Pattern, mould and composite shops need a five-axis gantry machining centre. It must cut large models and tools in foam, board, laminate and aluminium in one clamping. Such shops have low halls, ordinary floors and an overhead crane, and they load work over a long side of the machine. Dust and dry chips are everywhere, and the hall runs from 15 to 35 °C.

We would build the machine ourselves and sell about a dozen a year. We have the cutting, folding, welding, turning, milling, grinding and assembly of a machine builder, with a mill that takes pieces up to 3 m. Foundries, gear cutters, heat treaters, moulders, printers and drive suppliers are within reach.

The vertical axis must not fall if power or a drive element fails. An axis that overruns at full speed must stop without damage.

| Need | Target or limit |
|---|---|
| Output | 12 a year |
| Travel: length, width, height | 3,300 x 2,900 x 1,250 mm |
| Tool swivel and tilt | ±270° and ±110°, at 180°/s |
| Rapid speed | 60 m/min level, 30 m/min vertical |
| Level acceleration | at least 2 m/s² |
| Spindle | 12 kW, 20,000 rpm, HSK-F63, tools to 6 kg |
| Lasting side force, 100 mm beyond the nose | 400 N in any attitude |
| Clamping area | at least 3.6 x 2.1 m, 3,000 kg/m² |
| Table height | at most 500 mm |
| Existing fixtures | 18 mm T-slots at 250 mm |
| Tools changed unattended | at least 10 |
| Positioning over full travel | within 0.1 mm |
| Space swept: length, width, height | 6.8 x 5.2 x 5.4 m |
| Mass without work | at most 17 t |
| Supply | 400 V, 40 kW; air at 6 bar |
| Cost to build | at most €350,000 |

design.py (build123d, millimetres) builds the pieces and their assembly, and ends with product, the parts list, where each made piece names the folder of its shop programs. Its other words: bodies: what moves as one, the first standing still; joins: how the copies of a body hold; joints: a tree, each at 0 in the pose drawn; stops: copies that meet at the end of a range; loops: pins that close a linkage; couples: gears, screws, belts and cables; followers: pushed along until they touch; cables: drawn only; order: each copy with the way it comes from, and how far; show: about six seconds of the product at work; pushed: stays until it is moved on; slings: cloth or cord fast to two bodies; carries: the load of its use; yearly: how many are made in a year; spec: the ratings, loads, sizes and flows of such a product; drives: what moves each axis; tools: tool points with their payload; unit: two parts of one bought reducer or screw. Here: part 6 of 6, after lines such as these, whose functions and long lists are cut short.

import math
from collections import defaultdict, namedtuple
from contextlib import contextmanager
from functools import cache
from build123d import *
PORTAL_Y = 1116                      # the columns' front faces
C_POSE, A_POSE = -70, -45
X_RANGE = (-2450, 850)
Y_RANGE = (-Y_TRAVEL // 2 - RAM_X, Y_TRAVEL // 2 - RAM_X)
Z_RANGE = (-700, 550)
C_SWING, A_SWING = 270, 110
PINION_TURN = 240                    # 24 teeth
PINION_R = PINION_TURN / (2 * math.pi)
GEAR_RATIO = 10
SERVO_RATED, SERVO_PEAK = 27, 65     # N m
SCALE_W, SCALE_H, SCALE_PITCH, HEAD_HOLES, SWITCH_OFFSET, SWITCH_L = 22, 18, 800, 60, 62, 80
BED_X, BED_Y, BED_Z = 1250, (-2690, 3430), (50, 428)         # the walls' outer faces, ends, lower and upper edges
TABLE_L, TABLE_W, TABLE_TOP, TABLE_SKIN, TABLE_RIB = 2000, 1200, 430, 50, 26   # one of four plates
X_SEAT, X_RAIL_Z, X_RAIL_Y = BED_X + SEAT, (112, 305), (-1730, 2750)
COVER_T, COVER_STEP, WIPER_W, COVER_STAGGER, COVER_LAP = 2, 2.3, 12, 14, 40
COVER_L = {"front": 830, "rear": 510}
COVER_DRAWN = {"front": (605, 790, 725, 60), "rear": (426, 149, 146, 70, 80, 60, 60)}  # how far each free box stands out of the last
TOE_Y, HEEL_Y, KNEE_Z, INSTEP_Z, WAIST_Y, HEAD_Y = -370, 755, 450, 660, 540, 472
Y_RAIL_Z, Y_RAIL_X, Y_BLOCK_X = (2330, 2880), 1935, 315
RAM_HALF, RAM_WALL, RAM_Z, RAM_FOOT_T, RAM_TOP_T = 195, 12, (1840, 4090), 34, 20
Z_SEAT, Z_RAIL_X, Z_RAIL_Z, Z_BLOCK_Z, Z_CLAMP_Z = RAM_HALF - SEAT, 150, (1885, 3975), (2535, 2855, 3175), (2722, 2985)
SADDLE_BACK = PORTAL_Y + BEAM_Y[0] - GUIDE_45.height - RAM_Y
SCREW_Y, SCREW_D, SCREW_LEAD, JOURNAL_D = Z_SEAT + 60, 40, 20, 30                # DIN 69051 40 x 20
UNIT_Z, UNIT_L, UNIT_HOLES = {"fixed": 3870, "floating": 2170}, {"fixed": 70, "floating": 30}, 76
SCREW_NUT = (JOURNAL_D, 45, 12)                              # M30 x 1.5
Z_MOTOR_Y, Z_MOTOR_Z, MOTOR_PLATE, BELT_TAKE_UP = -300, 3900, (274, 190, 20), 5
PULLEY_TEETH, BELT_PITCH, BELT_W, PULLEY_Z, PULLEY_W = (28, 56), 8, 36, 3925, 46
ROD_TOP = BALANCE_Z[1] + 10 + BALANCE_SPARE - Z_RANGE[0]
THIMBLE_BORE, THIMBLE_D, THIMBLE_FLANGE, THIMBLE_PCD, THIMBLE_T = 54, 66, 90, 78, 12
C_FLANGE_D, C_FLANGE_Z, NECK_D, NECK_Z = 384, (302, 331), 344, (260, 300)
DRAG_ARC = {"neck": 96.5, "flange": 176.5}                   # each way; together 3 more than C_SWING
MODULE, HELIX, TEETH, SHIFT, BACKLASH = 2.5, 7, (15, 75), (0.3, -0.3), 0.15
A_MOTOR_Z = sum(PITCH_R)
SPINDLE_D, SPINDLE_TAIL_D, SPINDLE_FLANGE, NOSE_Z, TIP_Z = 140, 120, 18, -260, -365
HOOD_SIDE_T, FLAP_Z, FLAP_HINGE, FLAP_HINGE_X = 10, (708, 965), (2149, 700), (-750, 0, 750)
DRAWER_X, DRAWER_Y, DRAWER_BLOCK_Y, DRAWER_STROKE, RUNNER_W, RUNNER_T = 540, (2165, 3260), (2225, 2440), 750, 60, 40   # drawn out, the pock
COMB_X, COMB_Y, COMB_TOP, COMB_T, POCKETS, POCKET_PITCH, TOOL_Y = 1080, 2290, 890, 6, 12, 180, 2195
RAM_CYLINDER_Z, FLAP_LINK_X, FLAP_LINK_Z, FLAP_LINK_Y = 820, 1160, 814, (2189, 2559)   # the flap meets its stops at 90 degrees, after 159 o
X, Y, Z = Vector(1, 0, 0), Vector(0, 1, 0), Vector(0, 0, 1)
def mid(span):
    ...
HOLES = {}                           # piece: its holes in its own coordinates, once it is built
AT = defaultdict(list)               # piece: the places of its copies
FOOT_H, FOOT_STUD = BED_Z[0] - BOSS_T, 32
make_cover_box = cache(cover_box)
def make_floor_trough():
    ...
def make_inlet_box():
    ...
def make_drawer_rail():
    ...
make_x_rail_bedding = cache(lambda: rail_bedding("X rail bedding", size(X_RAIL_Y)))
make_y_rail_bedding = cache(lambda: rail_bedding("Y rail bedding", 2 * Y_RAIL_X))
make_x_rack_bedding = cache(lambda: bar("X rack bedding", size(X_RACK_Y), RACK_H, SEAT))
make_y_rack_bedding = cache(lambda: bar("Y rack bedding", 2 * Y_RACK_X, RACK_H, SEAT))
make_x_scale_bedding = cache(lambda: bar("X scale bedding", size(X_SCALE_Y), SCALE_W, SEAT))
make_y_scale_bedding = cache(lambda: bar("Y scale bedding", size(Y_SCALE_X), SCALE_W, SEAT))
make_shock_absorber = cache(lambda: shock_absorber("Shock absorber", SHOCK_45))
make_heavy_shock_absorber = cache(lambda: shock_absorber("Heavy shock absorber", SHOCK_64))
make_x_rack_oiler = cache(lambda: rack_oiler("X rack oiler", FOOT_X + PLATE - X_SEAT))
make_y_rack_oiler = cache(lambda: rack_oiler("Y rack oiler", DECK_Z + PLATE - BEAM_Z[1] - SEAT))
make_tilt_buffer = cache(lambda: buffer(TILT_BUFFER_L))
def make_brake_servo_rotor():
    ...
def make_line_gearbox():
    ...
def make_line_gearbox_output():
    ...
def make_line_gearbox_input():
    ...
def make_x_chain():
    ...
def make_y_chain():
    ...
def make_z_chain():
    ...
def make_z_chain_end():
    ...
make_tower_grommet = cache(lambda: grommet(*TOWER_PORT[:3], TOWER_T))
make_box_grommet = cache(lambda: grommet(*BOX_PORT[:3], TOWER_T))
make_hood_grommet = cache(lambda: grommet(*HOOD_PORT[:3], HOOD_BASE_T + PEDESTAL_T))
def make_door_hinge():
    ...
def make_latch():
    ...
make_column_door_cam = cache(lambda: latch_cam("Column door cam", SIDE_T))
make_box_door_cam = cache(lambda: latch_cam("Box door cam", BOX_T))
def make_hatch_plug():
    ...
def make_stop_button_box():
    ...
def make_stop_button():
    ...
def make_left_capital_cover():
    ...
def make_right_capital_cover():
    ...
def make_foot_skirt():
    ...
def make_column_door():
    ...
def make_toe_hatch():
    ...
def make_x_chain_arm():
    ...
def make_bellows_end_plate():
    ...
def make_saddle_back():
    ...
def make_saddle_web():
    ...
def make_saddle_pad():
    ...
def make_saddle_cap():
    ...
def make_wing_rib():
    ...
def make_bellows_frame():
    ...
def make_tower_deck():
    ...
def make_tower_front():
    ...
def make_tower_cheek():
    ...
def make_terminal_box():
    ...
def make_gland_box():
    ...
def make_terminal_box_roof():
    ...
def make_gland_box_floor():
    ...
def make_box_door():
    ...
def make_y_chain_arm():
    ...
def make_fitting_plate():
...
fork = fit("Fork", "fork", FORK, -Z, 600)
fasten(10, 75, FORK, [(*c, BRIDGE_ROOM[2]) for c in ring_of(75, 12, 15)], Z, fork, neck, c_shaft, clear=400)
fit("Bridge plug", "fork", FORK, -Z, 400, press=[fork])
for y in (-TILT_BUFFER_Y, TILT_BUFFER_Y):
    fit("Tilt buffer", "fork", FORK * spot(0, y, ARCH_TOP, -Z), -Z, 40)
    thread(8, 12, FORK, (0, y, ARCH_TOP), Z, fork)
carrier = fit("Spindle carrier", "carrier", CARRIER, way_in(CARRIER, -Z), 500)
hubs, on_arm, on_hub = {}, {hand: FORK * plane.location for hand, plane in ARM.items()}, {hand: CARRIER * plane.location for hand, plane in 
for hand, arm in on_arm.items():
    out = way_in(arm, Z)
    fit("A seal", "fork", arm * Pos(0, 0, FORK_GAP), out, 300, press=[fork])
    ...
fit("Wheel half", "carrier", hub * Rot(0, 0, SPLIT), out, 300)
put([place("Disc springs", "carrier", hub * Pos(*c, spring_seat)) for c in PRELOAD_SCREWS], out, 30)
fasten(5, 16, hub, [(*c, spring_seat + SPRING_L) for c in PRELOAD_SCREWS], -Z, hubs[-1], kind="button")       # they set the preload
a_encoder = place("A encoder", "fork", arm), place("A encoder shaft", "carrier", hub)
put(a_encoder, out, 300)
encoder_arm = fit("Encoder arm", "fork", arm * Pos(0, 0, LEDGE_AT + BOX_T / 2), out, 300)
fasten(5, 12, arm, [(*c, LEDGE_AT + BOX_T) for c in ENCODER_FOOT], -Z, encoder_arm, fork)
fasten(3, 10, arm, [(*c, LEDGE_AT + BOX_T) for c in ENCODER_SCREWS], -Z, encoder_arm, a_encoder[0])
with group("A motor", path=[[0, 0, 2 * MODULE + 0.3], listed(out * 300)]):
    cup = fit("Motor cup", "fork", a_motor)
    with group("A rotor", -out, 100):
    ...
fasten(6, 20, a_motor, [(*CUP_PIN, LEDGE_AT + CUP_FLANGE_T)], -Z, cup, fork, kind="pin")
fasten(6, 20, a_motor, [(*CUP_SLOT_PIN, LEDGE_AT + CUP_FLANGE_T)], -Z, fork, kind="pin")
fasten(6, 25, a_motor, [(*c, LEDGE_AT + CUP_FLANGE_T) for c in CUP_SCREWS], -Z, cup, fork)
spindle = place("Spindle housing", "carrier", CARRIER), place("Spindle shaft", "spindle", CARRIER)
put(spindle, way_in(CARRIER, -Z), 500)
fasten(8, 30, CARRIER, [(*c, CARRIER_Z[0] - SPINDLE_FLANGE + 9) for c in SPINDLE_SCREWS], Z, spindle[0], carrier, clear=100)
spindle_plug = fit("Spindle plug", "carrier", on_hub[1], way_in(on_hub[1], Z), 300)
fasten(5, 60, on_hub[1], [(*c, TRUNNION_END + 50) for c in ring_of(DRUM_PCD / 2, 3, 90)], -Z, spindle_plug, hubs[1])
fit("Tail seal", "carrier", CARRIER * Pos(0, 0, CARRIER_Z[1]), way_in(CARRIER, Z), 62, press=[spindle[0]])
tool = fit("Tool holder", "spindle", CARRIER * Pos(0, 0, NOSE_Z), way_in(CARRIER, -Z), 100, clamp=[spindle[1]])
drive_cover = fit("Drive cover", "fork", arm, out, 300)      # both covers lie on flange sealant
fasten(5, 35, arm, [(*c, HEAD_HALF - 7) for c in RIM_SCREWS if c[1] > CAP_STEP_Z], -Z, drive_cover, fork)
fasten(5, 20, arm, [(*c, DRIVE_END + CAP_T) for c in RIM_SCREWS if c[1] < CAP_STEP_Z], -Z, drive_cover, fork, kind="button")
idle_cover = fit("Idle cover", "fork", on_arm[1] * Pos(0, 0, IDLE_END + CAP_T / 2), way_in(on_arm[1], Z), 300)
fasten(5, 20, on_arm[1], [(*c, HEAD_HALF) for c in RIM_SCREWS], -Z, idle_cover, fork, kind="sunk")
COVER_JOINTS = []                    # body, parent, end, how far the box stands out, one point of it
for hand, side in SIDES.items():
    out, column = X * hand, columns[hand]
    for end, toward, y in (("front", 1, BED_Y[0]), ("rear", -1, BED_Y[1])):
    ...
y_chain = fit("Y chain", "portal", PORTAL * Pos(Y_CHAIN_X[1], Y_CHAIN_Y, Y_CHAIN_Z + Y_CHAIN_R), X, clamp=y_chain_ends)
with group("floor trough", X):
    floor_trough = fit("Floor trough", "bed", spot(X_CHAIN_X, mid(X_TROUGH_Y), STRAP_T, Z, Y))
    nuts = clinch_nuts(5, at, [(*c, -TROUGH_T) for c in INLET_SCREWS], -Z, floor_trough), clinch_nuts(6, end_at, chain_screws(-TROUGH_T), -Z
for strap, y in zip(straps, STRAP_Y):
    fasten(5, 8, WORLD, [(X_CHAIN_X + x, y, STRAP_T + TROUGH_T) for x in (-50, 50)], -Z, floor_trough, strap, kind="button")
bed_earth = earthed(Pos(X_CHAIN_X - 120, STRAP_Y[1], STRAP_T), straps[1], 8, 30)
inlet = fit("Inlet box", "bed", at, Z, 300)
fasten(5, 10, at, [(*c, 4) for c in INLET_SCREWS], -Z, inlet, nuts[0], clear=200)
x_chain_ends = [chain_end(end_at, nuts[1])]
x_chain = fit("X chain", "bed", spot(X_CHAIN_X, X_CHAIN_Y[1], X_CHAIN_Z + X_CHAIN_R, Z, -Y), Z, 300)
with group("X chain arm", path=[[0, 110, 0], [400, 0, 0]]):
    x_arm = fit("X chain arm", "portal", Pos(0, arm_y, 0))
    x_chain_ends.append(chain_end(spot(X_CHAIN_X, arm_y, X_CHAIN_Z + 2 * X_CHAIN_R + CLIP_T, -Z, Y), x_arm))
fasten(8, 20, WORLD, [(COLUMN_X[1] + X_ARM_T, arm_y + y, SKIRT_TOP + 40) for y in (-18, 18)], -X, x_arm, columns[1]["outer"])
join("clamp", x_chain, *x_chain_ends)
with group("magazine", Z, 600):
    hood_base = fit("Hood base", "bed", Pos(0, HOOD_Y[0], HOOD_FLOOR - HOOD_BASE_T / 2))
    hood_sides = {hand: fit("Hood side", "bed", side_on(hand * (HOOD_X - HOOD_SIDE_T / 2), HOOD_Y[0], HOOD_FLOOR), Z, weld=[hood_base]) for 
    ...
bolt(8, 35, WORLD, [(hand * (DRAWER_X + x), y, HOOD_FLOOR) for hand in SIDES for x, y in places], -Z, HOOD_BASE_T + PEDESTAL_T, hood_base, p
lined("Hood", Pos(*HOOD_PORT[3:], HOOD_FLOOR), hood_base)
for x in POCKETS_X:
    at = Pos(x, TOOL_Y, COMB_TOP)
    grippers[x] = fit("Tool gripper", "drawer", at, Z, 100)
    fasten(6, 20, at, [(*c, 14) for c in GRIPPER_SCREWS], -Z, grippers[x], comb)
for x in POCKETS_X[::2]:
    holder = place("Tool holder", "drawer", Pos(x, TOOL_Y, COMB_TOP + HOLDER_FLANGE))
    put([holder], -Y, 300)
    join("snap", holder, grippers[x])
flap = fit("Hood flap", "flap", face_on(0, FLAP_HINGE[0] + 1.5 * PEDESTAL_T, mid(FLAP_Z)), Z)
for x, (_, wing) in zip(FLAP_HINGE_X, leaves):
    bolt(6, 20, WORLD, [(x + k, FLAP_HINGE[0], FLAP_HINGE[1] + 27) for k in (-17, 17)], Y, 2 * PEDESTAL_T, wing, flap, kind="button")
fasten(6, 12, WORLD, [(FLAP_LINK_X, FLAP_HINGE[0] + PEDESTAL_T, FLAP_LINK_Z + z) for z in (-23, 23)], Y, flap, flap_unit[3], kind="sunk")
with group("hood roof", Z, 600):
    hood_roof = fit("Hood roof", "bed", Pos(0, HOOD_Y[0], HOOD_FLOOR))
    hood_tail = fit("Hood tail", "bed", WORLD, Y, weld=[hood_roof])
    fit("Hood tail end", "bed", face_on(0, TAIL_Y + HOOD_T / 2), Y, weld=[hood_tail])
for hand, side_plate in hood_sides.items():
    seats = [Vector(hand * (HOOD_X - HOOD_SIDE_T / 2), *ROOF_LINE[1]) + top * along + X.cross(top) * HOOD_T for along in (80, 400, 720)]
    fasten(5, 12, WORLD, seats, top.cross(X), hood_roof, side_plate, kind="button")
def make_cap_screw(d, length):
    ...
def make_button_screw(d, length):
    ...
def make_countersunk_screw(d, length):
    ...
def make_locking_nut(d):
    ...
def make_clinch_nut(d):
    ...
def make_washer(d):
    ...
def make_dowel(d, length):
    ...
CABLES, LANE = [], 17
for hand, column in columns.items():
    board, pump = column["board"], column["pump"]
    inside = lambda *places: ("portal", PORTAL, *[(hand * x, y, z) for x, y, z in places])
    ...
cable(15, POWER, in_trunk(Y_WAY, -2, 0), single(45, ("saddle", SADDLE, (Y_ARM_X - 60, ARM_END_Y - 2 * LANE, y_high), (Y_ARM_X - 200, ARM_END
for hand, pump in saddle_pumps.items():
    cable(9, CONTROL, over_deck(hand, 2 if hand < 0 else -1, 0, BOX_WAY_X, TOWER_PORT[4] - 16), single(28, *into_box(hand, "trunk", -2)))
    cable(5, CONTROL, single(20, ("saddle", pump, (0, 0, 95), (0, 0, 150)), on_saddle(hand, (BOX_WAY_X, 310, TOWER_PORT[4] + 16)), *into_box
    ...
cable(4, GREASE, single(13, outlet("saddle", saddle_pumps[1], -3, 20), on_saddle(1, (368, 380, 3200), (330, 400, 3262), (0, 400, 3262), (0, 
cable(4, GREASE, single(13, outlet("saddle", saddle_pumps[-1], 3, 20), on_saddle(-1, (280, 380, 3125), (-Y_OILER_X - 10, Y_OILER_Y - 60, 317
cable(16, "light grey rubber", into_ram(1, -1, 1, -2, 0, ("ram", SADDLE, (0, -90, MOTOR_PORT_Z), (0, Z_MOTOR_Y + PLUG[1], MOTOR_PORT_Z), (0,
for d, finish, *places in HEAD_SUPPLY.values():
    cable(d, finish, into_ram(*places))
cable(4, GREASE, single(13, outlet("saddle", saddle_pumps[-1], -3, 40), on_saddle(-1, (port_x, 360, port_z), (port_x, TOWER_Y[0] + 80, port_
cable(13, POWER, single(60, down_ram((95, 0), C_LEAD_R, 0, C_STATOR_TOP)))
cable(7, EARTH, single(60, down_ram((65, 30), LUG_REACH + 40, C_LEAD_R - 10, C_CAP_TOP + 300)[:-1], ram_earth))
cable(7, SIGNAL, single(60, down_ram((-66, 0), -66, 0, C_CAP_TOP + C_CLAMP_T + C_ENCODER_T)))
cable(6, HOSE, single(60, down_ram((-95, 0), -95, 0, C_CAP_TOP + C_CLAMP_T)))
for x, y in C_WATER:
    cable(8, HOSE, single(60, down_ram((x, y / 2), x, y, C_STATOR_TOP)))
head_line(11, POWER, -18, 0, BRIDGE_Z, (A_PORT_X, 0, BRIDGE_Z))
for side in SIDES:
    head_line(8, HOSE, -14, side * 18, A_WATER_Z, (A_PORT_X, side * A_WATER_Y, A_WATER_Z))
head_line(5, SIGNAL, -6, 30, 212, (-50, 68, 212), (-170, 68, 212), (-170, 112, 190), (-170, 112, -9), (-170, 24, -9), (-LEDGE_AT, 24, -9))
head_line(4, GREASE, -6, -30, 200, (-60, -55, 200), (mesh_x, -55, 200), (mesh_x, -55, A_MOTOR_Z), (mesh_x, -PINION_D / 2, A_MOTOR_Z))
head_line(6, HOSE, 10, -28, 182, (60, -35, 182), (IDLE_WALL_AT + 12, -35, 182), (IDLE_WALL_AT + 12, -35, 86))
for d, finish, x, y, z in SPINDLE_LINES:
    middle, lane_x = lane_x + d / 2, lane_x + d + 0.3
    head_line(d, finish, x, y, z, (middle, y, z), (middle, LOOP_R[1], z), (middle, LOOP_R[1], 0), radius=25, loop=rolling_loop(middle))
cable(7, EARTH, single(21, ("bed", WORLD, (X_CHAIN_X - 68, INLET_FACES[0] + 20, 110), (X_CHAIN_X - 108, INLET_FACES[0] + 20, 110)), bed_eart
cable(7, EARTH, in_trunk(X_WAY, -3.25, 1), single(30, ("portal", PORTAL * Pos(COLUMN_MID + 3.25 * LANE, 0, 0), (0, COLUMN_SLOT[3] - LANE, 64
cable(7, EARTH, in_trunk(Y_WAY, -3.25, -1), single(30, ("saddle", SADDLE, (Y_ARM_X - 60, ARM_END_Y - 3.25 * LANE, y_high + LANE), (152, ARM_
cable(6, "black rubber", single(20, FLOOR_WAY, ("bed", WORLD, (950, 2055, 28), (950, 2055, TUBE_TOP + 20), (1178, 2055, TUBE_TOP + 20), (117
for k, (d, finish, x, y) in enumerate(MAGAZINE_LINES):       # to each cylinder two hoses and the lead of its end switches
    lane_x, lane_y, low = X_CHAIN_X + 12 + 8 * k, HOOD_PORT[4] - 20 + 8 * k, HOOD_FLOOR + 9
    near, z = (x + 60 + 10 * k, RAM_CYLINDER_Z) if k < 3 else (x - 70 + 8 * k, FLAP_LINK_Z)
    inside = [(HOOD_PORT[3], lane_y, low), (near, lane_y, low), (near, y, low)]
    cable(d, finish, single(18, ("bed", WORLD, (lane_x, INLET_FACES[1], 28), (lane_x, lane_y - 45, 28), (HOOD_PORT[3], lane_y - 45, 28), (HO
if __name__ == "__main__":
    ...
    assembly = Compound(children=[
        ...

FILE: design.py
        *[at * make_brake_servo_rotor() for at in AT["Brake servo rotor"]],  # Brake servo rotor
        *[at * make_motor_pulley() for at in AT["Motor pulley"]],  # Motor pulley
        *[at * make_toothed_belt() for at in AT["Toothed belt"]],  # Toothed belt
        *[at * make_belt_cover() for at in AT["Belt cover"]],  # Belt cover
        *[at * make_belt_cover_roof() for at in AT["Belt cover roof"]],  # Belt cover roof
        *[at * make_belt_cover_floor() for at in AT["Belt cover floor"]],  # Belt cover floor
        *[at * make_fitting_plate() for at in AT["Fitting plate"]],  # Fitting plate
        *[at * make_saddle_back() for at in AT["Saddle back"]],  # Saddle back
        *[at * make_saddle_web() for at in AT["Saddle web"]],  # Saddle web
        *[at * make_saddle_pad() for at in AT["Saddle pad"]],  # Saddle pad
        *[at * make_saddle_cap() for at in AT["Saddle cap"]],  # Saddle cap
        *[at * make_wing_rib() for at in AT["Wing rib"]],  # Wing rib
        *[at * make_tower_deck() for at in AT["Tower deck"]],  # Tower deck
        *[at * make_tower_front() for at in AT["Tower front"]],  # Tower front
        *[at * make_tower_cheek() for at in AT["Tower cheek"]],  # Tower cheek
        *[at * make_z_chain_end() for at in AT["Z chain end"]],  # Z chain end
        *[at * make_tower_grommet() for at in AT["Tower grommet"]],  # Tower grommet
        *[at * make_box_grommet() for at in AT["Box grommet"]],  # Box grommet
        *[at * make_balance_cylinder() for at in AT["Balance cylinder"]],  # Balance cylinder
        *[at * make_balance_rod() for at in AT["Balance rod"]],  # Balance rod
        *[at * make_balance_thimble() for at in AT["Balance thimble"]],  # Balance thimble
        *[at * make_y_rack_oiler() for at in AT["Y rack oiler"]],  # Y rack oiler
        *[at * make_line_gearbox() for at in AT["Line gearbox"]],  # Line gearbox
        *[at * make_line_gearbox_output() for at in AT["Line gearbox output"]],  # Line gearbox output
        *[at * make_line_gearbox_input() for at in AT["Line gearbox input"]],  # Line gearbox input
        *[at * make_y_chain_arm() for at in AT["Y chain arm"]],  # Y chain arm
        *[at * make_gland_box() for at in AT["Gland box"]],  # Gland box
        *[at * make_gland_box_floor() for at in AT["Gland box floor"]],  # Gland box floor
        *[at * make_terminal_box() for at in AT["Terminal box"]],  # Terminal box
        *[at * make_terminal_box_roof() for at in AT["Terminal box roof"]],  # Terminal box roof
        *[at * make_box_door() for at in AT["Box door"]],  # Box door
        *[at * make_latch() for at in AT["Latch"]],  # Latch
        *[at * make_box_door_cam() for at in AT["Box door cam"]],  # Box door cam
        *[at * make_door_hinge() for at in AT["Door hinge"]],  # Door hinge
        *[at * make_left_chain_pocket() for at in AT["Left chain pocket"]],  # Left chain pocket
        *[at * make_pocket_floor() for at in AT["Pocket floor"]],  # Pocket floor
        *[at * make_cable_duct() for at in AT["Cable duct"]],  # Cable duct
        *[at * make_pocket_roof() for at in AT["Pocket roof"]],  # Pocket roof
        *[at * make_pocket_stay() for at in AT["Pocket stay"]],  # Pocket stay
        *[at * make_right_chain_pocket() for at in AT["Right chain pocket"]],  # Right chain pocket
        *[at * make_c_shaft() for at in AT["C shaft"]],  # C shaft
        *[at * make_c_flange() for at in AT["C flange"]],  # C flange
        *[at * make_c_seal() for at in AT["C seal"]],  # C seal
        *[at * make_c_bearing_inner() for at in AT["C bearing inner"]],  # C bearing inner
        *[at * make_c_bearing_outer() for at in AT["C bearing outer"]],  # C bearing outer
        *[at * make_c_clamp_ring() for at in AT["C clamp ring"]],  # C clamp ring
        *[at * make_c_housing() for at in AT["C housing"]],  # C housing
        *[at * make_c_stator() for at in AT["C stator"]],  # C stator
        *[at * make_c_rotor() for at in AT["C rotor"]],  # C rotor
        *[at * make_lock_nut() for at in AT["Lock nut"]],  # Lock nut
        *[at * make_c_cap() for at in AT["C cap"]],  # C cap
        *[at * make_c_top_bearing_inner() for at in AT["C top bearing inner"]],  # C top bearing inner
        *[at * make_c_top_bearing_outer() for at in AT["C top bearing outer"]],  # C top bearing outer
        *[at * make_c_clamp() for at in AT["C clamp"]],  # C clamp
        *[at * make_c_encoder() for at in AT["C encoder"]],  # C encoder
        *[at * make_c_encoder_hub() for at in AT["C encoder hub"]],  # C encoder hub
        *[at * make_head_plug() for at in AT["Head plug"]],  # Head plug
        *[at * make_ram_hatch() for at in AT["Ram hatch"]],  # Ram hatch
        *[at * make_neck() for at in AT["Neck"]],  # Neck
        *[at * make_drag_roller() for at in AT["Drag roller"]],  # Drag roller
        *[at * make_fork() for at in AT["Fork"]],  # Fork
        *[at * make_bridge_plug() for at in AT["Bridge plug"]],  # Bridge plug
        *[at * make_tilt_buffer() for at in AT["Tilt buffer"]],  # Tilt buffer
        *[at * make_spindle_carrier() for at in AT["Spindle carrier"]],  # Spindle carrier
        *[at * make_a_seal() for at in AT["A seal"]],  # A seal
        *[at * make_seal_sleeve() for at in AT["Seal sleeve"]],  # Seal sleeve
        *[at * make_a_bearing_inner() for at in AT["A bearing inner"]],  # A bearing inner
        *[at * make_a_bearing_outer() for at in AT["A bearing outer"]],  # A bearing outer
        *[at * make_bearing_retainer() for at in AT["Bearing retainer"]],  # Bearing retainer
        *[at * make_tilt_wheel() for at in AT["Tilt wheel"]],  # Tilt wheel
        *[at * make_idle_bearing_inner() for at in AT["Idle bearing inner"]],  # Idle bearing inner
        *[at * make_idle_bearing_outer() for at in AT["Idle bearing outer"]],  # Idle bearing outer
        *[at * make_a_clamp() for at in AT["A clamp"]],  # A clamp
        *[at * make_trunnion() for at in AT["Trunnion"]],  # Trunnion
        *[at * make_wheel_half() for at in AT["Wheel half"]],  # Wheel half
        *[at * make_disc_springs() for at in AT["Disc springs"]],  # Disc springs
        *[at * make_a_encoder() for at in AT["A encoder"]],  # A encoder
        *[at * make_a_encoder_shaft() for at in AT["A encoder shaft"]],  # A encoder shaft
        *[at * make_encoder_arm() for at in AT["Encoder arm"]],  # Encoder arm
        *[at * make_motor_cup() for at in AT["Motor cup"]],  # Motor cup
        *[at * make_motor_bearing_inner() for at in AT["Motor bearing inner"]],  # Motor bearing inner
        *[at * make_motor_bearing_outer() for at in AT["Motor bearing outer"]],  # Motor bearing outer
        *[at * make_rotor_bell() for at in AT["Rotor bell"]],  # Rotor bell
        *[at * make_a_stator() for at in AT["A stator"]],  # A stator
        *[at * make_a_rotor() for at in AT["A rotor"]],  # A rotor
        *[at * make_tilt_pinion() for at in AT["Tilt pinion"]],  # Tilt pinion
        *[at * make_parallel_key() for at in AT["Parallel key"]],  # Parallel key
        *[at * make_spindle_housing() for at in AT["Spindle housing"]],  # Spindle housing
        *[at * make_spindle_shaft() for at in AT["Spindle shaft"]],  # Spindle shaft
        *[at * make_spindle_plug() for at in AT["Spindle plug"]],  # Spindle plug
        *[at * make_tail_seal() for at in AT["Tail seal"]],  # Tail seal
        *[at * make_tool_holder() for at in AT["Tool holder"]],  # Tool holder
        *[at * make_drive_cover() for at in AT["Drive cover"]],  # Drive cover
        *[at * make_idle_cover() for at in AT["Idle cover"]],  # Idle cover
        *[at * make_cover_box("front", 0, -1) for at in AT["Left front cover box A"]],  # Left front cover box A
        *[at * make_cover_box("front", 1, -1) for at in AT["Left front cover box B"]],  # Left front cover box B
        *[at * make_cover_box("front", 2, -1) for at in AT["Left front cover box C"]],  # Left front cover box C
        *[at * make_cover_box("front", 3, -1) for at in AT["Left front cover box D"]],  # Left front cover box D
        *[at * make_cover_box("front", 4, -1) for at in AT["Left front cover box E"]],  # Left front cover box E
        *[at * make_cover_box("front", 5, -1) for at in AT["Left front cover box F"]],  # Left front cover box F
        *[at * make_cover_box("rear", 0, -1) for at in AT["Left rear cover box A"]],  # Left rear cover box A
        *[at * make_cover_box("rear", 1, -1) for at in AT["Left rear cover box B"]],  # Left rear cover box B
        *[at * make_cover_box("rear", 2, -1) for at in AT["Left rear cover box C"]],  # Left rear cover box C
        *[at * make_cover_box("rear", 3, -1) for at in AT["Left rear cover box D"]],  # Left rear cover box D
        *[at * make_cover_box("rear", 4, -1) for at in AT["Left rear cover box E"]],  # Left rear cover box E
        *[at * make_cover_box("rear", 5, -1) for at in AT["Left rear cover box F"]],  # Left rear cover box F
        *[at * make_cover_box("rear", 6, -1) for at in AT["Left rear cover box G"]],  # Left rear cover box G
        *[at * make_cover_box("rear", 7, -1) for at in AT["Left rear cover box H"]],  # Left rear cover box H
        *[at * make_cover_box("rear", 8, -1) for at in AT["Left rear cover box I"]],  # Left rear cover box I
        *[at * make_foot_skirt() for at in AT["Foot skirt"]],  # Foot skirt
        *[at * make_left_capital_cover() for at in AT["Left capital cover"]],  # Left capital cover
        *[at * make_column_door() for at in AT["Column door"]],  # Column door
        *[at * make_column_door_cam() for at in AT["Column door cam"]],  # Column door cam
        *[at * make_toe_hatch() for at in AT["Toe hatch"]],  # Toe hatch
        *[at * make_hatch_plug() for at in AT["Hatch plug"]],  # Hatch plug

        *[at * make_stop_button_box() for at in AT["Stop button box"]],  # Stop button box
        *[at * make_stop_button() for at in AT["Stop button"]],  # Stop button
        *[at * make_bellows_frame() for at in AT["Bellows frame"]],  # Bellows frame
        *[at * make_bellows_end_plate() for at in AT["Bellows end plate"]],  # Bellows end plate
        *[at * make_z_chain() for at in AT["Z chain"]],  # Z chain
        *[at * make_pocket_lid() for at in AT["Pocket lid"]],  # Pocket lid
        *[at * make_cover_box("front", 0, 1) for at in AT["Right front cover box A"]],  # Right front cover box A
        *[at * make_cover_box("front", 1, 1) for at in AT["Right front cover box B"]],  # Right front cover box B
        *[at * make_cover_box("front", 2, 1) for at in AT["Right front cover box C"]],  # Right front cover box C
        *[at * make_cover_box("front", 3, 1) for at in AT["Right front cover box D"]],  # Right front cover box D
        *[at * make_cover_box("front", 4, 1) for at in AT["Right front cover box E"]],  # Right front cover box E
        *[at * make_cover_box("front", 5, 1) for at in AT["Right front cover box F"]],  # Right front cover box F
        *[at * make_cover_box("rear", 0, 1) for at in AT["Right rear cover box A"]],  # Right rear cover box A
        *[at * make_cover_box("rear", 1, 1) for at in AT["Right rear cover box B"]],  # Right rear cover box B
        *[at * make_cover_box("rear", 2, 1) for at in AT["Right rear cover box C"]],  # Right rear cover box C
        *[at * make_cover_box("rear", 3, 1) for at in AT["Right rear cover box D"]],  # Right rear cover box D
        *[at * make_cover_box("rear", 4, 1) for at in AT["Right rear cover box E"]],  # Right rear cover box E
        *[at * make_cover_box("rear", 5, 1) for at in AT["Right rear cover box F"]],  # Right rear cover box F
        *[at * make_cover_box("rear", 6, 1) for at in AT["Right rear cover box G"]],  # Right rear cover box G
        *[at * make_cover_box("rear", 7, 1) for at in AT["Right rear cover box H"]],  # Right rear cover box H
        *[at * make_cover_box("rear", 8, 1) for at in AT["Right rear cover box I"]],  # Right rear cover box I
        *[at * make_right_capital_cover() for at in AT["Right capital cover"]],  # Right capital cover
        *[at * make_y_chain() for at in AT["Y chain"]],  # Y chain
        *[at * make_floor_trough() for at in AT["Floor trough"]],  # Floor trough
        *[at * make_inlet_box() for at in AT["Inlet box"]],  # Inlet box
        *[at * make_x_chain() for at in AT["X chain"]],  # X chain
        *[at * make_x_chain_arm() for at in AT["X chain arm"]],  # X chain arm
        *[at * make_hood_base() for at in AT["Hood base"]],  # Hood base
        *[at * make_hood_side() for at in AT["Hood side"]],  # Hood side
        *[at * make_flap_hinge_leaf() for at in AT["Flap hinge leaf"]],  # Flap hinge leaf
        *[at * make_flap_hinge_wing() for at in AT["Flap hinge wing"]],  # Flap hinge wing
        *[at * make_hood_flap() for at in AT["Hood flap"]],  # Hood flap
        *[at * make_tool_comb() for at in AT["Tool comb"]],  # Tool comb
        *[at * make_drawer_runner() for at in AT["Drawer runner"]],  # Drawer runner
        *[at * make_drawer_rail() for at in AT["Drawer rail"]],  # Drawer rail
        *[at * make_drawer_cylinder() for at in AT["Drawer cylinder"]],  # Drawer cylinder
        *[at * make_drawer_cylinder_rod() for at in AT["Drawer cylinder rod"]],  # Drawer cylinder rod
        *[at * make_flap_cylinder_foot() for at in AT["Flap cylinder foot"]],  # Flap cylinder foot
        *[at * make_flap_cylinder() for at in AT["Flap cylinder"]],  # Flap cylinder
        *[at * make_flap_cylinder_rod() for at in AT["Flap cylinder rod"]],  # Flap cylinder rod
        *[at * make_flap_clevis() for at in AT["Flap clevis"]],  # Flap clevis
        *[at * make_hood_grommet() for at in AT["Hood grommet"]],  # Hood grommet
        *[at * make_tool_gripper() for at in AT["Tool gripper"]],  # Tool gripper
        *[at * make_hood_roof() for at in AT["Hood roof"]],  # Hood roof
        *[at * make_hood_tail() for at in AT["Hood tail"]],  # Hood tail
        *[at * make_hood_tail_end() for at in AT["Hood tail end"]],  # Hood tail end
        *[at * make_button_screw(5, 8) for at in AT["Button screw M5x8"]],  # Button screw M5x8
        *[at * make_button_screw(5, 12) for at in AT["Button screw M5x12"]],  # Button screw M5x12
        *[at * make_button_screw(5, 16) for at in AT["Button screw M5x16"]],  # Button screw M5x16
        *[at * make_button_screw(5, 20) for at in AT["Button screw M5x20"]],  # Button screw M5x20
        *[at * make_button_screw(6, 10) for at in AT["Button screw M6x10"]],  # Button screw M6x10
        *[at * make_button_screw(6, 12) for at in AT["Button screw M6x12"]],  # Button screw M6x12
        *[at * make_button_screw(6, 20) for at in AT["Button screw M6x20"]],  # Button screw M6x20
        *[at * make_button_screw(6, 25) for at in AT["Button screw M6x25"]],  # Button screw M6x25
        *[at * make_button_screw(8, 25) for at in AT["Button screw M8x25"]],  # Button screw M8x25
        *[at * make_cap_screw(3, 6) for at in AT["Cap screw M3x6"]],  # Cap screw M3x6
        *[at * make_cap_screw(3, 10) for at in AT["Cap screw M3x10"]],  # Cap screw M3x10
        *[at * make_cap_screw(4, 20) for at in AT["Cap screw M4x20"]],  # Cap screw M4x20
        *[at * make_cap_screw(5, 10) for at in AT["Cap screw M5x10"]],  # Cap screw M5x10
        *[at * make_cap_screw(5, 12) for at in AT["Cap screw M5x12"]],  # Cap screw M5x12
        *[at * make_cap_screw(5, 16) for at in AT["Cap screw M5x16"]],  # Cap screw M5x16
        *[at * make_cap_screw(5, 25) for at in AT["Cap screw M5x25"]],  # Cap screw M5x25
        *[at * make_cap_screw(5, 35) for at in AT["Cap screw M5x35"]],  # Cap screw M5x35
        *[at * make_cap_screw(5, 40) for at in AT["Cap screw M5x40"]],  # Cap screw M5x40
        *[at * make_cap_screw(5, 60) for at in AT["Cap screw M5x60"]],  # Cap screw M5x60
        *[at * make_cap_screw(6, 8) for at in AT["Cap screw M6x8"]],  # Cap screw M6x8
        *[at * make_cap_screw(6, 12) for at in AT["Cap screw M6x12"]],  # Cap screw M6x12
        *[at * make_cap_screw(6, 16) for at in AT["Cap screw M6x16"]],  # Cap screw M6x16
        *[at * make_cap_screw(6, 20) for at in AT["Cap screw M6x20"]],  # Cap screw M6x20
        *[at * make_cap_screw(6, 25) for at in AT["Cap screw M6x25"]],  # Cap screw M6x25
        *[at * make_cap_screw(6, 30) for at in AT["Cap screw M6x30"]],  # Cap screw M6x30
        *[at * make_cap_screw(8, 16) for at in AT["Cap screw M8x16"]],  # Cap screw M8x16
        *[at * make_cap_screw(8, 20) for at in AT["Cap screw M8x20"]],  # Cap screw M8x20
        *[at * make_cap_screw(8, 25) for at in AT["Cap screw M8x25"]],  # Cap screw M8x25
        *[at * make_cap_screw(8, 30) for at in AT["Cap screw M8x30"]],  # Cap screw M8x30
        *[at * make_cap_screw(8, 35) for at in AT["Cap screw M8x35"]],  # Cap screw M8x35
        *[at * make_cap_screw(8, 40) for at in AT["Cap screw M8x40"]],  # Cap screw M8x40
        *[at * make_cap_screw(8, 45) for at in AT["Cap screw M8x45"]],  # Cap screw M8x45
        *[at * make_cap_screw(8, 50) for at in AT["Cap screw M8x50"]],  # Cap screw M8x50
        *[at * make_cap_screw(10, 25) for at in AT["Cap screw M10x25"]],  # Cap screw M10x25
        *[at * make_cap_screw(10, 30) for at in AT["Cap screw M10x30"]],  # Cap screw M10x30
        *[at * make_cap_screw(10, 35) for at in AT["Cap screw M10x35"]],  # Cap screw M10x35
        *[at * make_cap_screw(10, 40) for at in AT["Cap screw M10x40"]],  # Cap screw M10x40
        *[at * make_cap_screw(10, 45) for at in AT["Cap screw M10x45"]],  # Cap screw M10x45
        *[at * make_cap_screw(10, 50) for at in AT["Cap screw M10x50"]],  # Cap screw M10x50
        *[at * make_cap_screw(10, 75) for at in AT["Cap screw M10x75"]],  # Cap screw M10x75
        *[at * make_cap_screw(10, 80) for at in AT["Cap screw M10x80"]],  # Cap screw M10x80
        *[at * make_cap_screw(12, 35) for at in AT["Cap screw M12x35"]],  # Cap screw M12x35
        *[at * make_cap_screw(12, 40) for at in AT["Cap screw M12x40"]],  # Cap screw M12x40
        *[at * make_cap_screw(12, 45) for at in AT["Cap screw M12x45"]],  # Cap screw M12x45
        *[at * make_cap_screw(12, 55) for at in AT["Cap screw M12x55"]],  # Cap screw M12x55
        *[at * make_cap_screw(12, 100) for at in AT["Cap screw M12x100"]],  # Cap screw M12x100
        *[at * make_cap_screw(20, 45) for at in AT["Cap screw M20x45"]],  # Cap screw M20x45
        *[at * make_clinch_nut(5) for at in AT["Clinch nut M5"]],  # Clinch nut M5
        *[at * make_clinch_nut(6) for at in AT["Clinch nut M6"]],  # Clinch nut M6
        *[at * make_countersunk_screw(5, 16) for at in AT["Countersunk screw M5x16"]],  # Countersunk screw M5x16
        *[at * make_countersunk_screw(5, 20) for at in AT["Countersunk screw M5x20"]],  # Countersunk screw M5x20
        *[at * make_countersunk_screw(6, 12) for at in AT["Countersunk screw M6x12"]],  # Countersunk screw M6x12
        *[at * make_countersunk_screw(6, 16) for at in AT["Countersunk screw M6x16"]],  # Countersunk screw M6x16
        *[at * make_countersunk_screw(8, 25) for at in AT["Countersunk screw M8x25"]],  # Countersunk screw M8x25
        *[at * make_countersunk_screw(10, 30) for at in AT["Countersunk screw M10x30"]],  # Countersunk screw M10x30
        *[at * make_dowel(6, 20) for at in AT["Dowel 6x20"]],  # Dowel 6x20
        *[at * make_dowel(10, 40) for at in AT["Dowel 10x40"]],  # Dowel 10x40
        *[at * make_dowel(10, 60) for at in AT["Dowel 10x60"]],  # Dowel 10x60
        *[at * make_dowel(12, 45) for at in AT["Dowel 12x45"]],  # Dowel 12x45
        *[at * make_dowel(12, 60) for at in AT["Dowel 12x60"]],  # Dowel 12x60
        *[at * make_dowel(16, 45) for at in AT["Dowel 16x45"]],  # Dowel 16x45
        *[at * make_locking_nut(6) for at in AT["Locking nut M6"]],  # Locking nut M6
        *[at * make_locking_nut(8) for at in AT["Locking nut M8"]],  # Locking nut M8
        *[at * make_locking_nut(10) for at in AT["Locking nut M10"]],  # Locking nut M10
        *[at * make_washer(10) for at in AT["Washer M10"]],  # Washer M10
    ])


WHITE, GREEN, STEEL = "#f1f1ef paint", "#95c11f paint", "steel"
S355, SHEET = "structural steel S355", "mild steel S235"
MADE = {
    (S355, WHITE): ["Side tube", "Cross tube", "Foot boss", "Table pad", "Bed wall", "Wall toe", "Column inner plate", "Column shelf", "Left foot plate", "Right foot plate", "Striker", "X ledge", "Y ledge", "Left front skin", "Left rear skin", "Right front skin", "Right rear skin",
                    "Column bulkhead", "Left outer plate", "Right outer plate", "Column waist", "Flare web", "Flare front", "Flare rear", "Column flange", "Inner gusset", "Outer gusset",
                    "Beam face", "Beam bottom", "Beam top", "Beam rib", "Beam end", "Beam back", "Beam pad", "Ram back", "Ram left side", "Ram right side", "Ram rib", "Ram front", "Ram foot", "Ram top",
                    "Motor plate", "Motor strip", "Saddle back", "Saddle web", "Saddle pad", "Saddle cap", "Wing rib", "Tower deck", "Tower front", "Tower cheek", "Ram hatch", "Balance thimble"],
    (S355, GREEN): ["Green flare web", "Green flare front", "Green flare rear", "Green column flange", "Green inner gusset", "Green outer gusset", "C flange", "Neck"],
    (SHEET, GREEN): ["Left capital cover"],
    (SHEET, WHITE): ["Bed end", "Rear sill", "Chip tray", "Pedestal", "Pedestal front", "Pedestal web", "Trough strap", "Floor trough", "Wall lining", "Beam trough", "Belt cover", "Belt cover roof", "Belt cover floor", "Y chain arm", "X chain arm",
                     "Gland box", "Gland box floor", "Terminal box", "Terminal box roof", "Box door", "Left chain pocket", "Right chain pocket", "Pocket floor", "Cable duct", "Pocket roof", "Pocket stay", "Pocket lid",
                     "Foot skirt", "Right capital cover", "Column door", "Toe hatch", "Bellows frame", "Bellows end plate", "Hood base", "Hood side", "Hood roof", "Hood tail", "Hood tail end"],
    (SHEET, "zinc steel"): ["Drawer runner", "Encoder arm", "Switch dog"],
    ("stainless steel 304", "stainless steel"): ["Drip strip", "Tool comb"],
    ("aluminium 5052-H32", WHITE): ["Hood flap", "Idle cover"],
    ("aluminium 6061-T6", GREEN): ["Drive cover"],
    ("aluminium 6061-T6", "aluminium"): ["Motor cup"],
    ("cast iron", "#8d9092 steel"): ["Table plate"],
    ("ductile iron", GREEN): ["Fork"],
    ("ductile iron", "#a9acae paint"): ["Spindle carrier"],
    ("steel C45", STEEL): ["Stop pin", "Buffer block", "Nut bracket", "Fitting plate", "C shaft", "C housing", "C cap", "C clamp ring", "Trunnion", "Seal sleeve", "Bearing retainer", "Rotor bell"],
    ("case-hardening steel 16MnCr5", STEEL): ["Tilt wheel", "Wheel half", "Tilt pinion"],
    ("FR4", "green plastic"): ["Sensor board"],
}
BLACK, COVER_STEEL = "black plastic", "#8f9294 steel"
BOUGHT = [                           # as it is ordered, material, finish, and the grams of each of its parts
    ("levelling foot M24 with lock nut and anchor lug, 50 kN", "steel C45", "zinc steel", {"Levelling foot": 3900}),
    ("levelling foot M24 with long spindle and hexagon socket, 50 kN", "steel C45", "zinc steel", {"Middle foot": 3800}),
    ("blanking plug 16", "rubber NBR", "black rubber", {"Slot plug": 1}),
    ("steel-filled epoxy resin for cast machine seats, 160 MPa", "steel-filled epoxy", "dark grey plastic",
     {"X rail bedding": 1600, "Y rail bedding": 1400, "X rack bedding": 600, "Y rack bedding": 530, "X scale bedding": 600, "Y scale bedding": 450, "Table bedding": 2600, "Joint bedding": 1900}),
    ("edge trim for 8 mm plate", "rubber EPDM", "black rubber", {"Edge trim": 450}),
    ("T-slot nut DIN 508 M12 x 18", "steel C45", "blackened steel", {"T-nut": 80}),
    ("laser tool setter 24 V 4 W", "aluminium 6061-T6", "black paint", {"Tool setter": 5200}),
    ("linear guide size 45, rail with flanged blocks", "bearing steel 100Cr6", STEEL, {"X rail": 46600, "Y rail": 40300, "Large block": 3300}),
    ("linear guide size 35, rail with flanged blocks", "bearing steel 100Cr6", STEEL, {"Z rail": 13200, "Drawer rail": 6900, "Small block": 1700}),
    ("rail clamp size 35, spring-applied, released by air, 2.8 kN", "steel C45", "nickel", {"Rail clamp": 1900}),
    ("helical rack and pinion set, module 3, 24 teeth", "case-hardening steel 16MnCr5", STEEL, {"X rack": 20500, "Y rack": 18300, "Rack pinion": 850}),
    ("rubber buffer 36 x 25 with stud M8", "rubber NR", "black rubber", {"Buffer": 40}),
    ("rubber buffer 36 x 16 with stud M8", "rubber NR", "black rubber", {"Tilt buffer": 30}),
    ("hydraulic safety shock absorber M45 x 75 on foot, 2040 J, with return spring", "steel C45", "blackened steel", {"Shock absorber": 3400, "Shock plunger": 220}),
    ("hydraulic safety shock absorber M64 x 50 on foot, 3400 J, with return spring", "steel C45", "blackened steel", {"Heavy shock absorber": 6300, "Heavy shock plunger": 415}),
    ("grease pump 24 V 3 W with 400 cm3 cartridge, progressive distributor and fault contact", "aluminium 6061-T6", "black paint", {"Lubricator": 2300}),
    ("felt lubricating pinion, module 3, on flanged hollow axle 81", "steel C45", "zinc steel", {"X rack oiler": 290}),
    ("felt lubricating pinion, module 3, on flanged hollow axle 61", "steel C45", "zinc steel", {"Y rack oiler": 260}),
    ("guide profile for telescopic covers 22 x 8, cut to length", "aluminium 6063-T6", "aluminium", {"Cover guide": 1780}),
    ("guide profile for bellows 30 x 24, cut to length", "aluminium 6063-T6", "aluminium", {"Bellows guide": 1850}),
    ("modular docking connector for power (690 V 40 A), signals, air, grease and water, with locking levers", "aluminium A380", "grey paint", {"Head socket": 2400, "Head plug": 2200}),
    ("sealed absolute linear scale 5 V with reading head", "aluminium 6063-T6", "#4a4c4e paint", {"X scale": 4500, "Y scale": 3400, "Z scale": 5200, "Reading head": 220, "Z reading head": 400}),
    ("connector box with three modular sockets for power (690 V 40 A), signals, air and water", "aluminium A380", "grey paint", {"Inlet box": 8500}),
    ("end clamp with strain-relief comb for energy chain 140", "PA6-GF30", BLACK, {"Chain end": 130}),
    ("end clamp with strain-relief comb for energy chain 160", "PA6-GF30", BLACK, {"Z chain end": 145}),
    ("energy chain 64 x 140, radius 113", "PA6", BLACK, {"X chain": 2300}),
    ("energy chain 64 x 140, radius 176", "PA6", "#3a3b3d plastic", {"Y chain": 2900}),
    ("energy chain 64 x 160, radius 196", "PA6", BLACK, {"Z chain": 1900}),
    ("pleated bellows, 40 folds of 50, with stiffeners, gliders and end frames", "PA6", "#26282a plastic", {"Left beam bellows": 7500, "Right beam bellows": 7800}),
    ("edge protector, cut to length", "rubber EPDM", "black rubber", {"Column grommet": 27, "Beam grommet": 38, "Tower grommet": 21, "Box grommet": 13, "Ram grommet": 27, "Hood grommet": 14}),
    ("cable grommet for a hole of 24", "rubber EPDM", "light grey rubber", {"Motor grommet": 4}),
    ("angled ring lug M6 for 16 mm2, crimped on its wire", "copper", "tin", {"Earth lug": 11}),
    ("inductive proximity switch M12 x 1, 24 V PNP, 4 mm on all metals, with lock nuts", "brass C360", "nickel", {"Limit switch": 50}),
    ("hexagon spacer M3 x 10, male and female", "brass C360", "brass", {"Board spacer": 2}),
    ("right-angle planetary gearbox 10:1, 650 N m, with clamp hub", "steel C45", "#2b4f81 paint", {"Angle gearbox": 17500, "Angle gearbox output": 1800, "Angle gearbox input": 1600}),
    ("planetary gearbox 10:1, 650 N m, with clamp hub", "steel C45", "#2b4f81 paint", {"Line gearbox": 12500, "Line gearbox output": 700, "Line gearbox input": 1600}),
    ("servo motor 400 V, 27 N m, 3000 rpm, with absolute encoder", "steel C45", "dark grey paint", {"Servo case": 17000, "Servo rotor": 7000}),
    ("servo motor 400 V, 27 N m, 3000 rpm, with absolute encoder and 24 V brake", "steel C45", WHITE, {"Brake servo case": 21000, "Brake servo rotor": 9000}),
    ("ball screw 40 x 20 with flanged nut", "bearing steel 100Cr6", STEEL, {"Ball screw": 16300, "Ball nut": 2200}),
    ("lock nut M30 x 1.5 with locking screws", "steel C45", STEEL, {"Screw lock nut": 80}),
    ("fixed support bearing unit 30, paired angular contact", "bearing steel 100Cr6", "blackened steel", {"Fixed support": 3200, "Fixed support ring": 700}),
    ("floating support bearing unit 30", "bearing steel 100Cr6", "blackened steel", {"Floating support": 1400, "Floating support ring": 280}),
    ("toothed pulley 8MGT, 56 teeth, 36 wide, with taper clamp bush", "steel C45", "blackened steel", {"Screw pulley": 4800}),
    ("toothed pulley 8MGT, 28 teeth, 36 wide, with taper clamp bush", "steel C45", "blackened steel", {"Motor pulley": 1100}),
    ("toothed belt 8MGT-1440-36, polyurethane with carbon cords, 4 kN working pull", "rubber PU", "black rubber", {"Toothed belt": 245}),
    ("self-contained nitrogen gas spring 50/25 x 1350, 3.8 kN rising to 5.6 kN, with flange", "steel C45", STEEL, {"Balance cylinder": 11800, "Balance rod": 5400}),
    ("weld-on door hinge 60", SHEET, "black paint", {"Door hinge": 160}),
    ("quarter-turn latch 22 with spring clip", "zinc", "chrome", {"Latch": 65}),
    ("cranked cam 42 for quarter-turn latch", SHEET, "zinc steel", {"Column door cam": 23, "Box door cam": 28}),
    ("blanking plug 22 with spring clip", "zinc", "chrome", {"Hatch plug": 40}),
    ("emergency stop button in box, two NC contacts, 24 V", "PC", "yellow plastic", {"Stop button box": 170}),
    ("emergency stop button in box, two NC contacts, 24 V", "PC", "red plastic", {"Stop button": 40}),
    ("shaft seal 200 x 230 x 15", "rubber NBR", "black rubber", {"C seal": 110}),
    ("shaft seal 110 x 130 x 8", "rubber NBR", "black rubber", {"A seal": 30}),
    ("V-ring 120", "rubber NBR", "black rubber", {"Tail seal": 26}),
    ("sealing plug 176", "rubber NBR", "black rubber", {"Bridge plug": 150}),
    ("crossed-roller bearing 180 x 240 x 25", "bearing steel 100Cr6", STEEL, {"C bearing inner": 1550, "C bearing outer": 1900}),
    ("ball bearing 61924, 120 x 165 x 22", "bearing steel 100Cr6", STEEL, {"C top bearing inner": 520, "C top bearing outer": 680}),
    ("crossed-roller bearing 100 x 140 x 16", "bearing steel 100Cr6", STEEL, {"A bearing inner": 370, "A bearing outer": 460}),
    ("cylindrical roller bearing NU1920, 100 x 140 x 20, without play", "bearing steel 100Cr6", STEEL, {"Idle bearing inner": 330, "Idle bearing outer": 570}),
    ("bearing roller DIN 5402, 12 x 18", "bearing steel 100Cr6", STEEL, {"Drag roller": 16}),
    ("crossed-roller bearing 60 x 90 x 13", "bearing steel 100Cr6", STEEL, {"Motor bearing inner": 135, "Motor bearing outer": 165}),
    ("frameless torque motor 260 x 160, 400 V, 400 N m, with cooling jacket", "electrical steel M270-35A", "copper", {"C stator": 31000, "C rotor": 10500}),
    ("frameless torque motor 186 x 46, 400 V, 50 N m, with cooling jacket and Hall sensors", "electrical steel M270-35A", "copper", {"A stator": 3900, "A rotor": 1550}),
    ("lock nut M130 x 2 with locking screws", "steel C45", STEEL, {"Lock nut": 1400}),
    ("pneumatic rotary clamp 100, spring-applied", "steel C45", "blackened steel", {"C clamp": 4400}),
    ("pneumatic rotary clamp 114, spring-applied", "steel C45", "blackened steel", {"A clamp": 2500}),
    ("absolute angle encoder 5 V, hollow shaft 100 with clamp ring", "stainless steel 304", STEEL, {"C encoder": 2000, "C encoder hub": 700}),
    ("absolute rotary encoder 5 V, 56 x 40, with stator coupling, shaft with pilot 14 and M10 stub", "stainless steel 304", STEEL, {"A encoder": 350, "A encoder shaft": 30}),
    ("disc springs DIN 2093 C 10, pack of six", "spring steel", "blackened steel", {"Disc springs": 0.7}),
    ("parallel key DIN 6885 A 8 x 7 x 14", "steel C45", STEEL, {"Parallel key": 5.5}),
    ("motor spindle 400 V, 12 kW, 20000 rpm, water-cooled, with HSK-F63 tool clamp, drawbar sensors, sealing air, blast nozzles and side socket", "stainless steel 420", "stainless steel", {"Spindle housing": 23000, "Spindle shaft": 8000}),
    ("the spindle's multi-pole plug for power, signals, water and air, with cable drum", "aluminium 6061-T6", "aluminium", {"Spindle plug": 1100}),
    ("sprung tool fork HSK-F63, a clip for pick-up magazines", "acetal (POM)", BLACK, {"Tool gripper": 70}),
    ("collet chuck HSK-F63 with 12 mm ball cutter", "alloy steel 42CrMo4", STEEL, {"Tool holder": 1050}),
    ("flap hinge 60 with 90 degree stop, one leaf to weld on", SHEET, "black paint", {"Flap hinge leaf": 220, "Flap hinge wing": 105}),
    ("pneumatic cylinder 40 x 750, ISO 15552, on riser feet, with two 24 V end switches", "aluminium 6063-T6", "aluminium", {"Drawer cylinder": 4700, "Drawer cylinder rod": 1400}),
    ("pneumatic cylinder 32 x 160 with foot, clevis and two 24 V end switches", "stainless steel 304", "stainless steel", {"Flap cylinder foot": 580, "Flap cylinder": 750, "Flap cylinder rod": 290, "Flap clevis": 340}),
]
STUDS = {"Levelling foot": (24, 3, -12, FOOT_STUD), "Middle foot": (24, 3, -12, FOOT_STUD + 10), "Buffer": (8, 1.25, 0, -12), "Tilt buffer": (8, 1.25, 0, -12), "Board spacer": (3, 0.5, 0, -6), "Limit switch": (12, 1, 0, SWITCH_L), "Stop pin": (12, 1.75, -5, -28),
         "A encoder shaft": (10, 1.5, ENCODER_ROOM - ENCODER_PILOT[1] + 1, ENCODER_ROOM - ENCODER_STUB), "Lock nut": (LOCK_NUT[0], 2, 0, LOCK_NUT[2]),
         "Screw lock nut": (JOURNAL_D, 1.5, 0, SCREW_NUT[2]), "Ball screw": (JOURNAL_D, 1.5, SCREW_NUT_Z - SCREW_FOOT - 3, PULLEY_Z - SCREW_FOOT - 2)}
STANDARDS = {"Cap screw": "ISO4762", "Button screw": "ISO7380", "Countersunk screw": "ISO10642", "Dowel": "ISO2338", "Locking nut": "ISO7040", "Clinch nut": "CLINCH", "Washer": "ISO7089"}


def threads_of(name):
    threads = [{"male": False, "d": h.tap, "pitch": h.pitch, "from": listed(h.at, 3), "to": listed(h.at + h.way * h.tap_depth, 3)} for h in HOLES.get(name, []) if h.tap]
    if name in STUDS:
        d, pitch, start, end = STUDS[name]
        threads.append({"male": not name.endswith("nut"), "d": d, "pitch": pitch, "from": [0, 0, start], "to": [0, 0, end]})
    return {"threads": threads} if threads else {}


PIECES = {name: {"folder": name.removeprefix("Green ").lower().replace(" ", "_"), "material": material, "finish": finish} for (material, finish), names in MADE.items() for name in names}
PIECES["Stop pin"].update(threads_of("Stop pin"))
PIECES.update({name: {"bought": ordered, "material": material, "finish": finish, "grams": grams, **threads_of(name)} for ordered, material, finish, parts in BOUGHT for name, grams in parts.items()})
PIECES.update({name: {"bought": f"telescopic steel way cover, {name.partition(' cover')[0].lower()}", "material": SHEET, "finish": COVER_STEEL, "grams": 8.3 * COVER_L[name.split()[1]]} for name in AT if " cover box " in name})
PIECES.update({name: {"bought": f"{standard} {name.rpartition(' ')[2]}"} for name in AT for kind, standard in STANDARDS.items() if name.rpartition(" ")[0] == kind})


def joint(name, kind, on, moves, frame, axis, at=(0, 0, 0), **more):
    return {"name": name, "type": kind, "on": on, "moves": moves, "at": listed(point(frame, *at), 4), "axis": listed(way_in(frame, axis), 9), **more}


def closed_up(*ends):
    return {body: COVER_STAGGER - drawn for body, _, end, drawn, _ in COVER_JOINTS if end in ends}


def covers_at(x):
    """How far each free cover box has slid with the portal at x; at the ends of the travel they stand evenly."""
    moved = {}
    for body, _, end, drawn, _ in COVER_JOINTS:
        limit = X_RANGE[x > 0]
        span = PORTAL_Y + limit + TOE_Y - BED_Y[0] if end == "front" else BED_Y[1] - PORTAL_Y - limit - HEEL_Y
        moved[body] = round(((span - COVER_L[end]) / (len(COVER_DRAWN[end]) + 1) - drawn) * x / limit, 1)
    return moved


def cutting(x, y, z, c, a, turns, seconds):
    return {"move": {"X": x, "Y": y, "Z": z, "C": c - C_POSE, "A": a - A_POSE, "spindle": 360 * turns, **covers_at(x)}, "seconds": seconds}


RACK_DRIVES = [(f"{side.lower()} X", "X", "portal", x_drives[hand], x_racks[hand], -hand) for hand, side in SIDES.items()] + [("Y", "Y", "saddle", y_drive, y_rack, -1)]
RACK_FORCE = GEAR_RATIO * 0.92 * 1000 / PINION_R                                         # N for each N m at the motor
SCREW_FORCE = PULLEY_TEETH[1] / PULLEY_TEETH[0] * 0.88 * 2000 * math.pi / SCREW_LEAD

product = {
    "name": "Five-axis gantry machining centre",
    "yearly": 12,
    "pieces": PIECES,
    "bodies": dict(BODIES),
    "joins": JOINS,

    "joints": [
        joint("X", "slide", "bed", "portal", PORTAL, Y, (0, 0, mid(X_RAIL_Z)), range=list(X_RANGE), after=closed_up("front", "rear")),
        joint("Y", "slide", "portal", "saddle", SADDLE, X, (0, SADDLE_BACK, mid(Y_RAIL_Z)), range=list(Y_RANGE)),
        joint("Z", "slide", "saddle", "ram", SADDLE, Z, (0, RAM_HALF, Z_BLOCK_Z[1]), range=list(Z_RANGE)),
        joint("C", "hinge", "ram", "fork", HEAD, Z, (0, 0, mid(C_SEAT)), range=[-C_SWING - C_POSE, C_SWING - C_POSE]),
        joint("A", "hinge", "fork", "carrier", FORK, X, range=[-A_SWING - A_POSE, A_SWING - A_POSE]),
        joint("spindle", "hinge", "carrier", "spindle", CARRIER, Z),
        *[joint(f"{name} pinion", "hinge", body, f"{name} pinion", drive["at"], Z) for name, _, body, drive, _, _ in RACK_DRIVES],
        *[joint(f"{name} rotor", "hinge", body, f"{name} rotor", drive["motor"], Z) for name, _, body, drive, _, _ in RACK_DRIVES],
        joint("Z screw", "hinge", "ram", "Z screw", SADDLE, Z, (0, SCREW_Y, UNIT_Z["fixed"])),
        joint("Z rotor", "hinge", "ram", "Z rotor", SADDLE, Z, (0, Z_MOTOR_Y, Z_MOTOR_Z)),
        joint("A rotor", "hinge", "fork", "A rotor", FORK, X, (-BELL_END, 0, A_MOTOR_Z)),
        joint("drag roller", "hinge", "fork", "drag roller", HEAD, Z, (0, 0, NECK_Z[1]), range=[-DRAG_ARC["neck"], DRAG_ARC["neck"]]),
        *[joint(plunger, "slide", body, plunger, at, X, (s.nose, 0, s.height), range=[0, s.stroke]) for plunger, body, at, s in PLUNGERS],
        joint("flap", "hinge", "bed", "flap", WORLD, X, (0, *FLAP_HINGE), range=[0, 90]),
        joint("flap cylinder", "hinge", "bed", "flap cylinder", WORLD, X, tail_pin, range=[-2, 10]),
        joint("flap rod", "slide", "flap cylinder", "flap rod", WORLD, -Y, nose_pin, range=[0, 160]),
        joint("drawer", "slide", "bed", "drawer", WORLD, -Y, (0, COMB_Y, RAM_CYLINDER_Z), range=[0, DRAWER_STROKE], after={"flap": 90}),
        *[joint(body, "slide", parent, body, WORLD, Y if end == "front" else -Y, at, range=[COVER_STAGGER - drawn, COVER_L[end] - COVER_LAP - drawn], after={**closed_up("rear" if end == "front" else "front"), "X": X_RANGE[end == "front"]}) for body, parent, end, drawn, at in COVER_JOINTS],
    ],
    "stops": [{"joint": "flap", "at": 90, "between": [wing, leaf]} for leaf, wing in leaves],
    "followers": [{"joint": "drag roller", "between": [drag_roller, c_flange], "pushed": True}],
    "loops": [{"between": ["flap rod", "flap"], "at": list(nose_pin), "axis": [1, 0, 0]}],
    "couples": [
        *[{"follows": f"{name} pinion", "drive": axis, "ratio": sign * 360 / PINION_TURN, "between": [drive["pinion"], rack], "unit": True} for name, axis, _, drive, rack, sign in RACK_DRIVES],
        *[{"follows": f"{name} rotor", "drive": f"{name} pinion", "ratio": GEAR_RATIO, "between": [drive["input"], drive["output"]], "unit": True} for name, _, _, drive, _, _ in RACK_DRIVES],
        {"follows": "Z screw", "drive": "Z", "ratio": 360 / SCREW_LEAD, "between": [ball_screw, ball_nut], "unit": True},
        {"follows": "Z rotor", "drive": "Z screw", "between": [motor_pulley, screw_pulley], "belt": belt},
        {"follows": "A rotor", "drive": "A", "ratio": -TEETH[1] / TEETH[0], "between": [tilt_pinion, hubs[-1]]},
    ],
    "drives": [
        {"joint": "X", "by": [x_drives[1]["stator"], x_drives[1]["rotor"]], "rated": round(2 * SERVO_RATED * RACK_FORCE, -2), "peak": round(2 * SERVO_PEAK * RACK_FORCE, -2), "speed": 1000},
        {"joint": "Y", "by": [y_drive["stator"], y_drive["rotor"]], "rated": round(SERVO_RATED * RACK_FORCE, -2), "peak": round(SERVO_PEAK * RACK_FORCE, -2), "speed": 1000},
        {"joint": "Z", "by": [z_stator, z_rotor], "rated": round(SERVO_RATED * SCREW_FORCE, -2), "peak": round(SERVO_PEAK * SCREW_FORCE, -2), "speed": 500, "brake": True},
        {"joint": "C", "by": [c_stator, c_rotor], "rated": 400, "peak": 750, "speed": 180, "brake": True},
        {"joint": "A", "by": [a_stator, a_rotor], "rated": 240, "peak": 460, "speed": 180, "brake": True},
        {"joint": "spindle", "by": list(spindle), "rated": 16, "peak": 20, "speed": 20000 * 6},
        {"joint": "flap", "by": flap_unit[1:3], "rated": 21, "peak": 28, "speed": 90},
        {"joint": "drawer", "by": list(drawer_cylinder), "rated": 630, "peak": 750, "speed": 400},
    ],
    "tools": [{"on": spindle[1], "at": listed(point(CARRIER, 0, 0, NOSE_Z), 1), "payload_kg": 6}],
    # The bellows fold and the chains roll between their two bodies; no travel draws one taut
    "slings": [["Left beam bellows-1", "portal", "saddle"], ["Right beam bellows-1", "portal", "saddle"], [x_chain, "bed", "portal"], [y_chain, "portal", "saddle"], ["Z chain-1", "ram", "saddle"], ["Z chain-2", "ram", "saddle"]],
    # Supply rails, all from the cabinet to the sockets of the inlet box; main switch, fuses, valves and the interlock of the fence round the machine are in the cabinet:
    #   600 V link of the drives, 60 A; each motor has its own inverter in the cabinet, and an orange line with its encoder pair:
    #     left X, right X, Y: 4 x 4 mm2, 17 A rated, 45 A peak.  Z: the same, with a pair for its 24 V brake, 1 A.
    #     C: 4 x 2.5 mm2, 16 A rated, 32 A peak.  A: 4 x 1.5 mm2 and its Hall sensors, 7 A rated, 14 A peak.  Spindle: 4 x 6 mm2, 30 A rated, 38 A peak.
    #   24 V, 4 A; a grey trunk to each of the four sensor boards, which fuse it at 0.5 A; each feeds two limit switches and a grease pump:
    #     column boards: X switches, and they pass on the emergency stops.  Right saddle board: Y switches.  Left saddle board: Z switches.
    #     The tool setter has a black lead of its own, and the end switches of each magazine cylinder a grey one.
    #     The spindle's green line also carries its drawbar sensors (clamped, released, no tool); it can't start unless a tool is clamped.
    #   5 V from the drives' encoder inputs, 0.3 A each; a screened green line of its own to each of the four scales, and to the C, A and spindle encoders.
    #   Both emergency stops open two channels of the cabinet's safety relay: the drives brake to rest, then it takes their torque off, drops the Z brake and vents the Z, C and A clamps.
    #     A limit switch does the same, and so does a Z scale that disagrees with the Z motor's encoder: the rail clamps hold 11.2 kN, the gas springs leave 2 kN at most.
    #   Earth: a core in each motor line, and 16 mm2 to bed, portal, saddle and ram.
    #   Blue hoses: 14 l/min of cooling water to the head's socket, and from there to spindle, A stator and C stator side by side;
    #     air at 6 bar to the tool release, which also blows the taper clean, to the spindle's seal and nozzles, to each clamp, and to both ends of each magazine cylinder.
    #   Pale tubes: grease from the four pumps to the 18 blocks of X, Y and Z, the three felt pinions, the ball nut and the A gears.
    "cables": CABLES,
    "order": STEPS[0],
    "show": [cutting(-300, -350, -330, -70, 0, 2, 1.3), cutting(-750, -100, -480, 0, 60, 4, 1.3), cutting(-750, 450, -480, 90, 60, 6, 1.3), cutting(-350, 450, -420, 150, -55, 8, 1.3), cutting(0, 0, 0, C_POSE, A_POSE, 10, 1.4)],
    "carries": [{"on": list(tables.values()), "newtons": round(3000 * 9.81 * 4 * TABLE_L * TABLE_W / 1e6, -3)}],       # 3,000 kg a square metre
    "spec": {"grams": 15e6, "size": [4395, 6130, ROD_TOP + THIMBLE_T], "volts": 400, "watts": 40000},
}
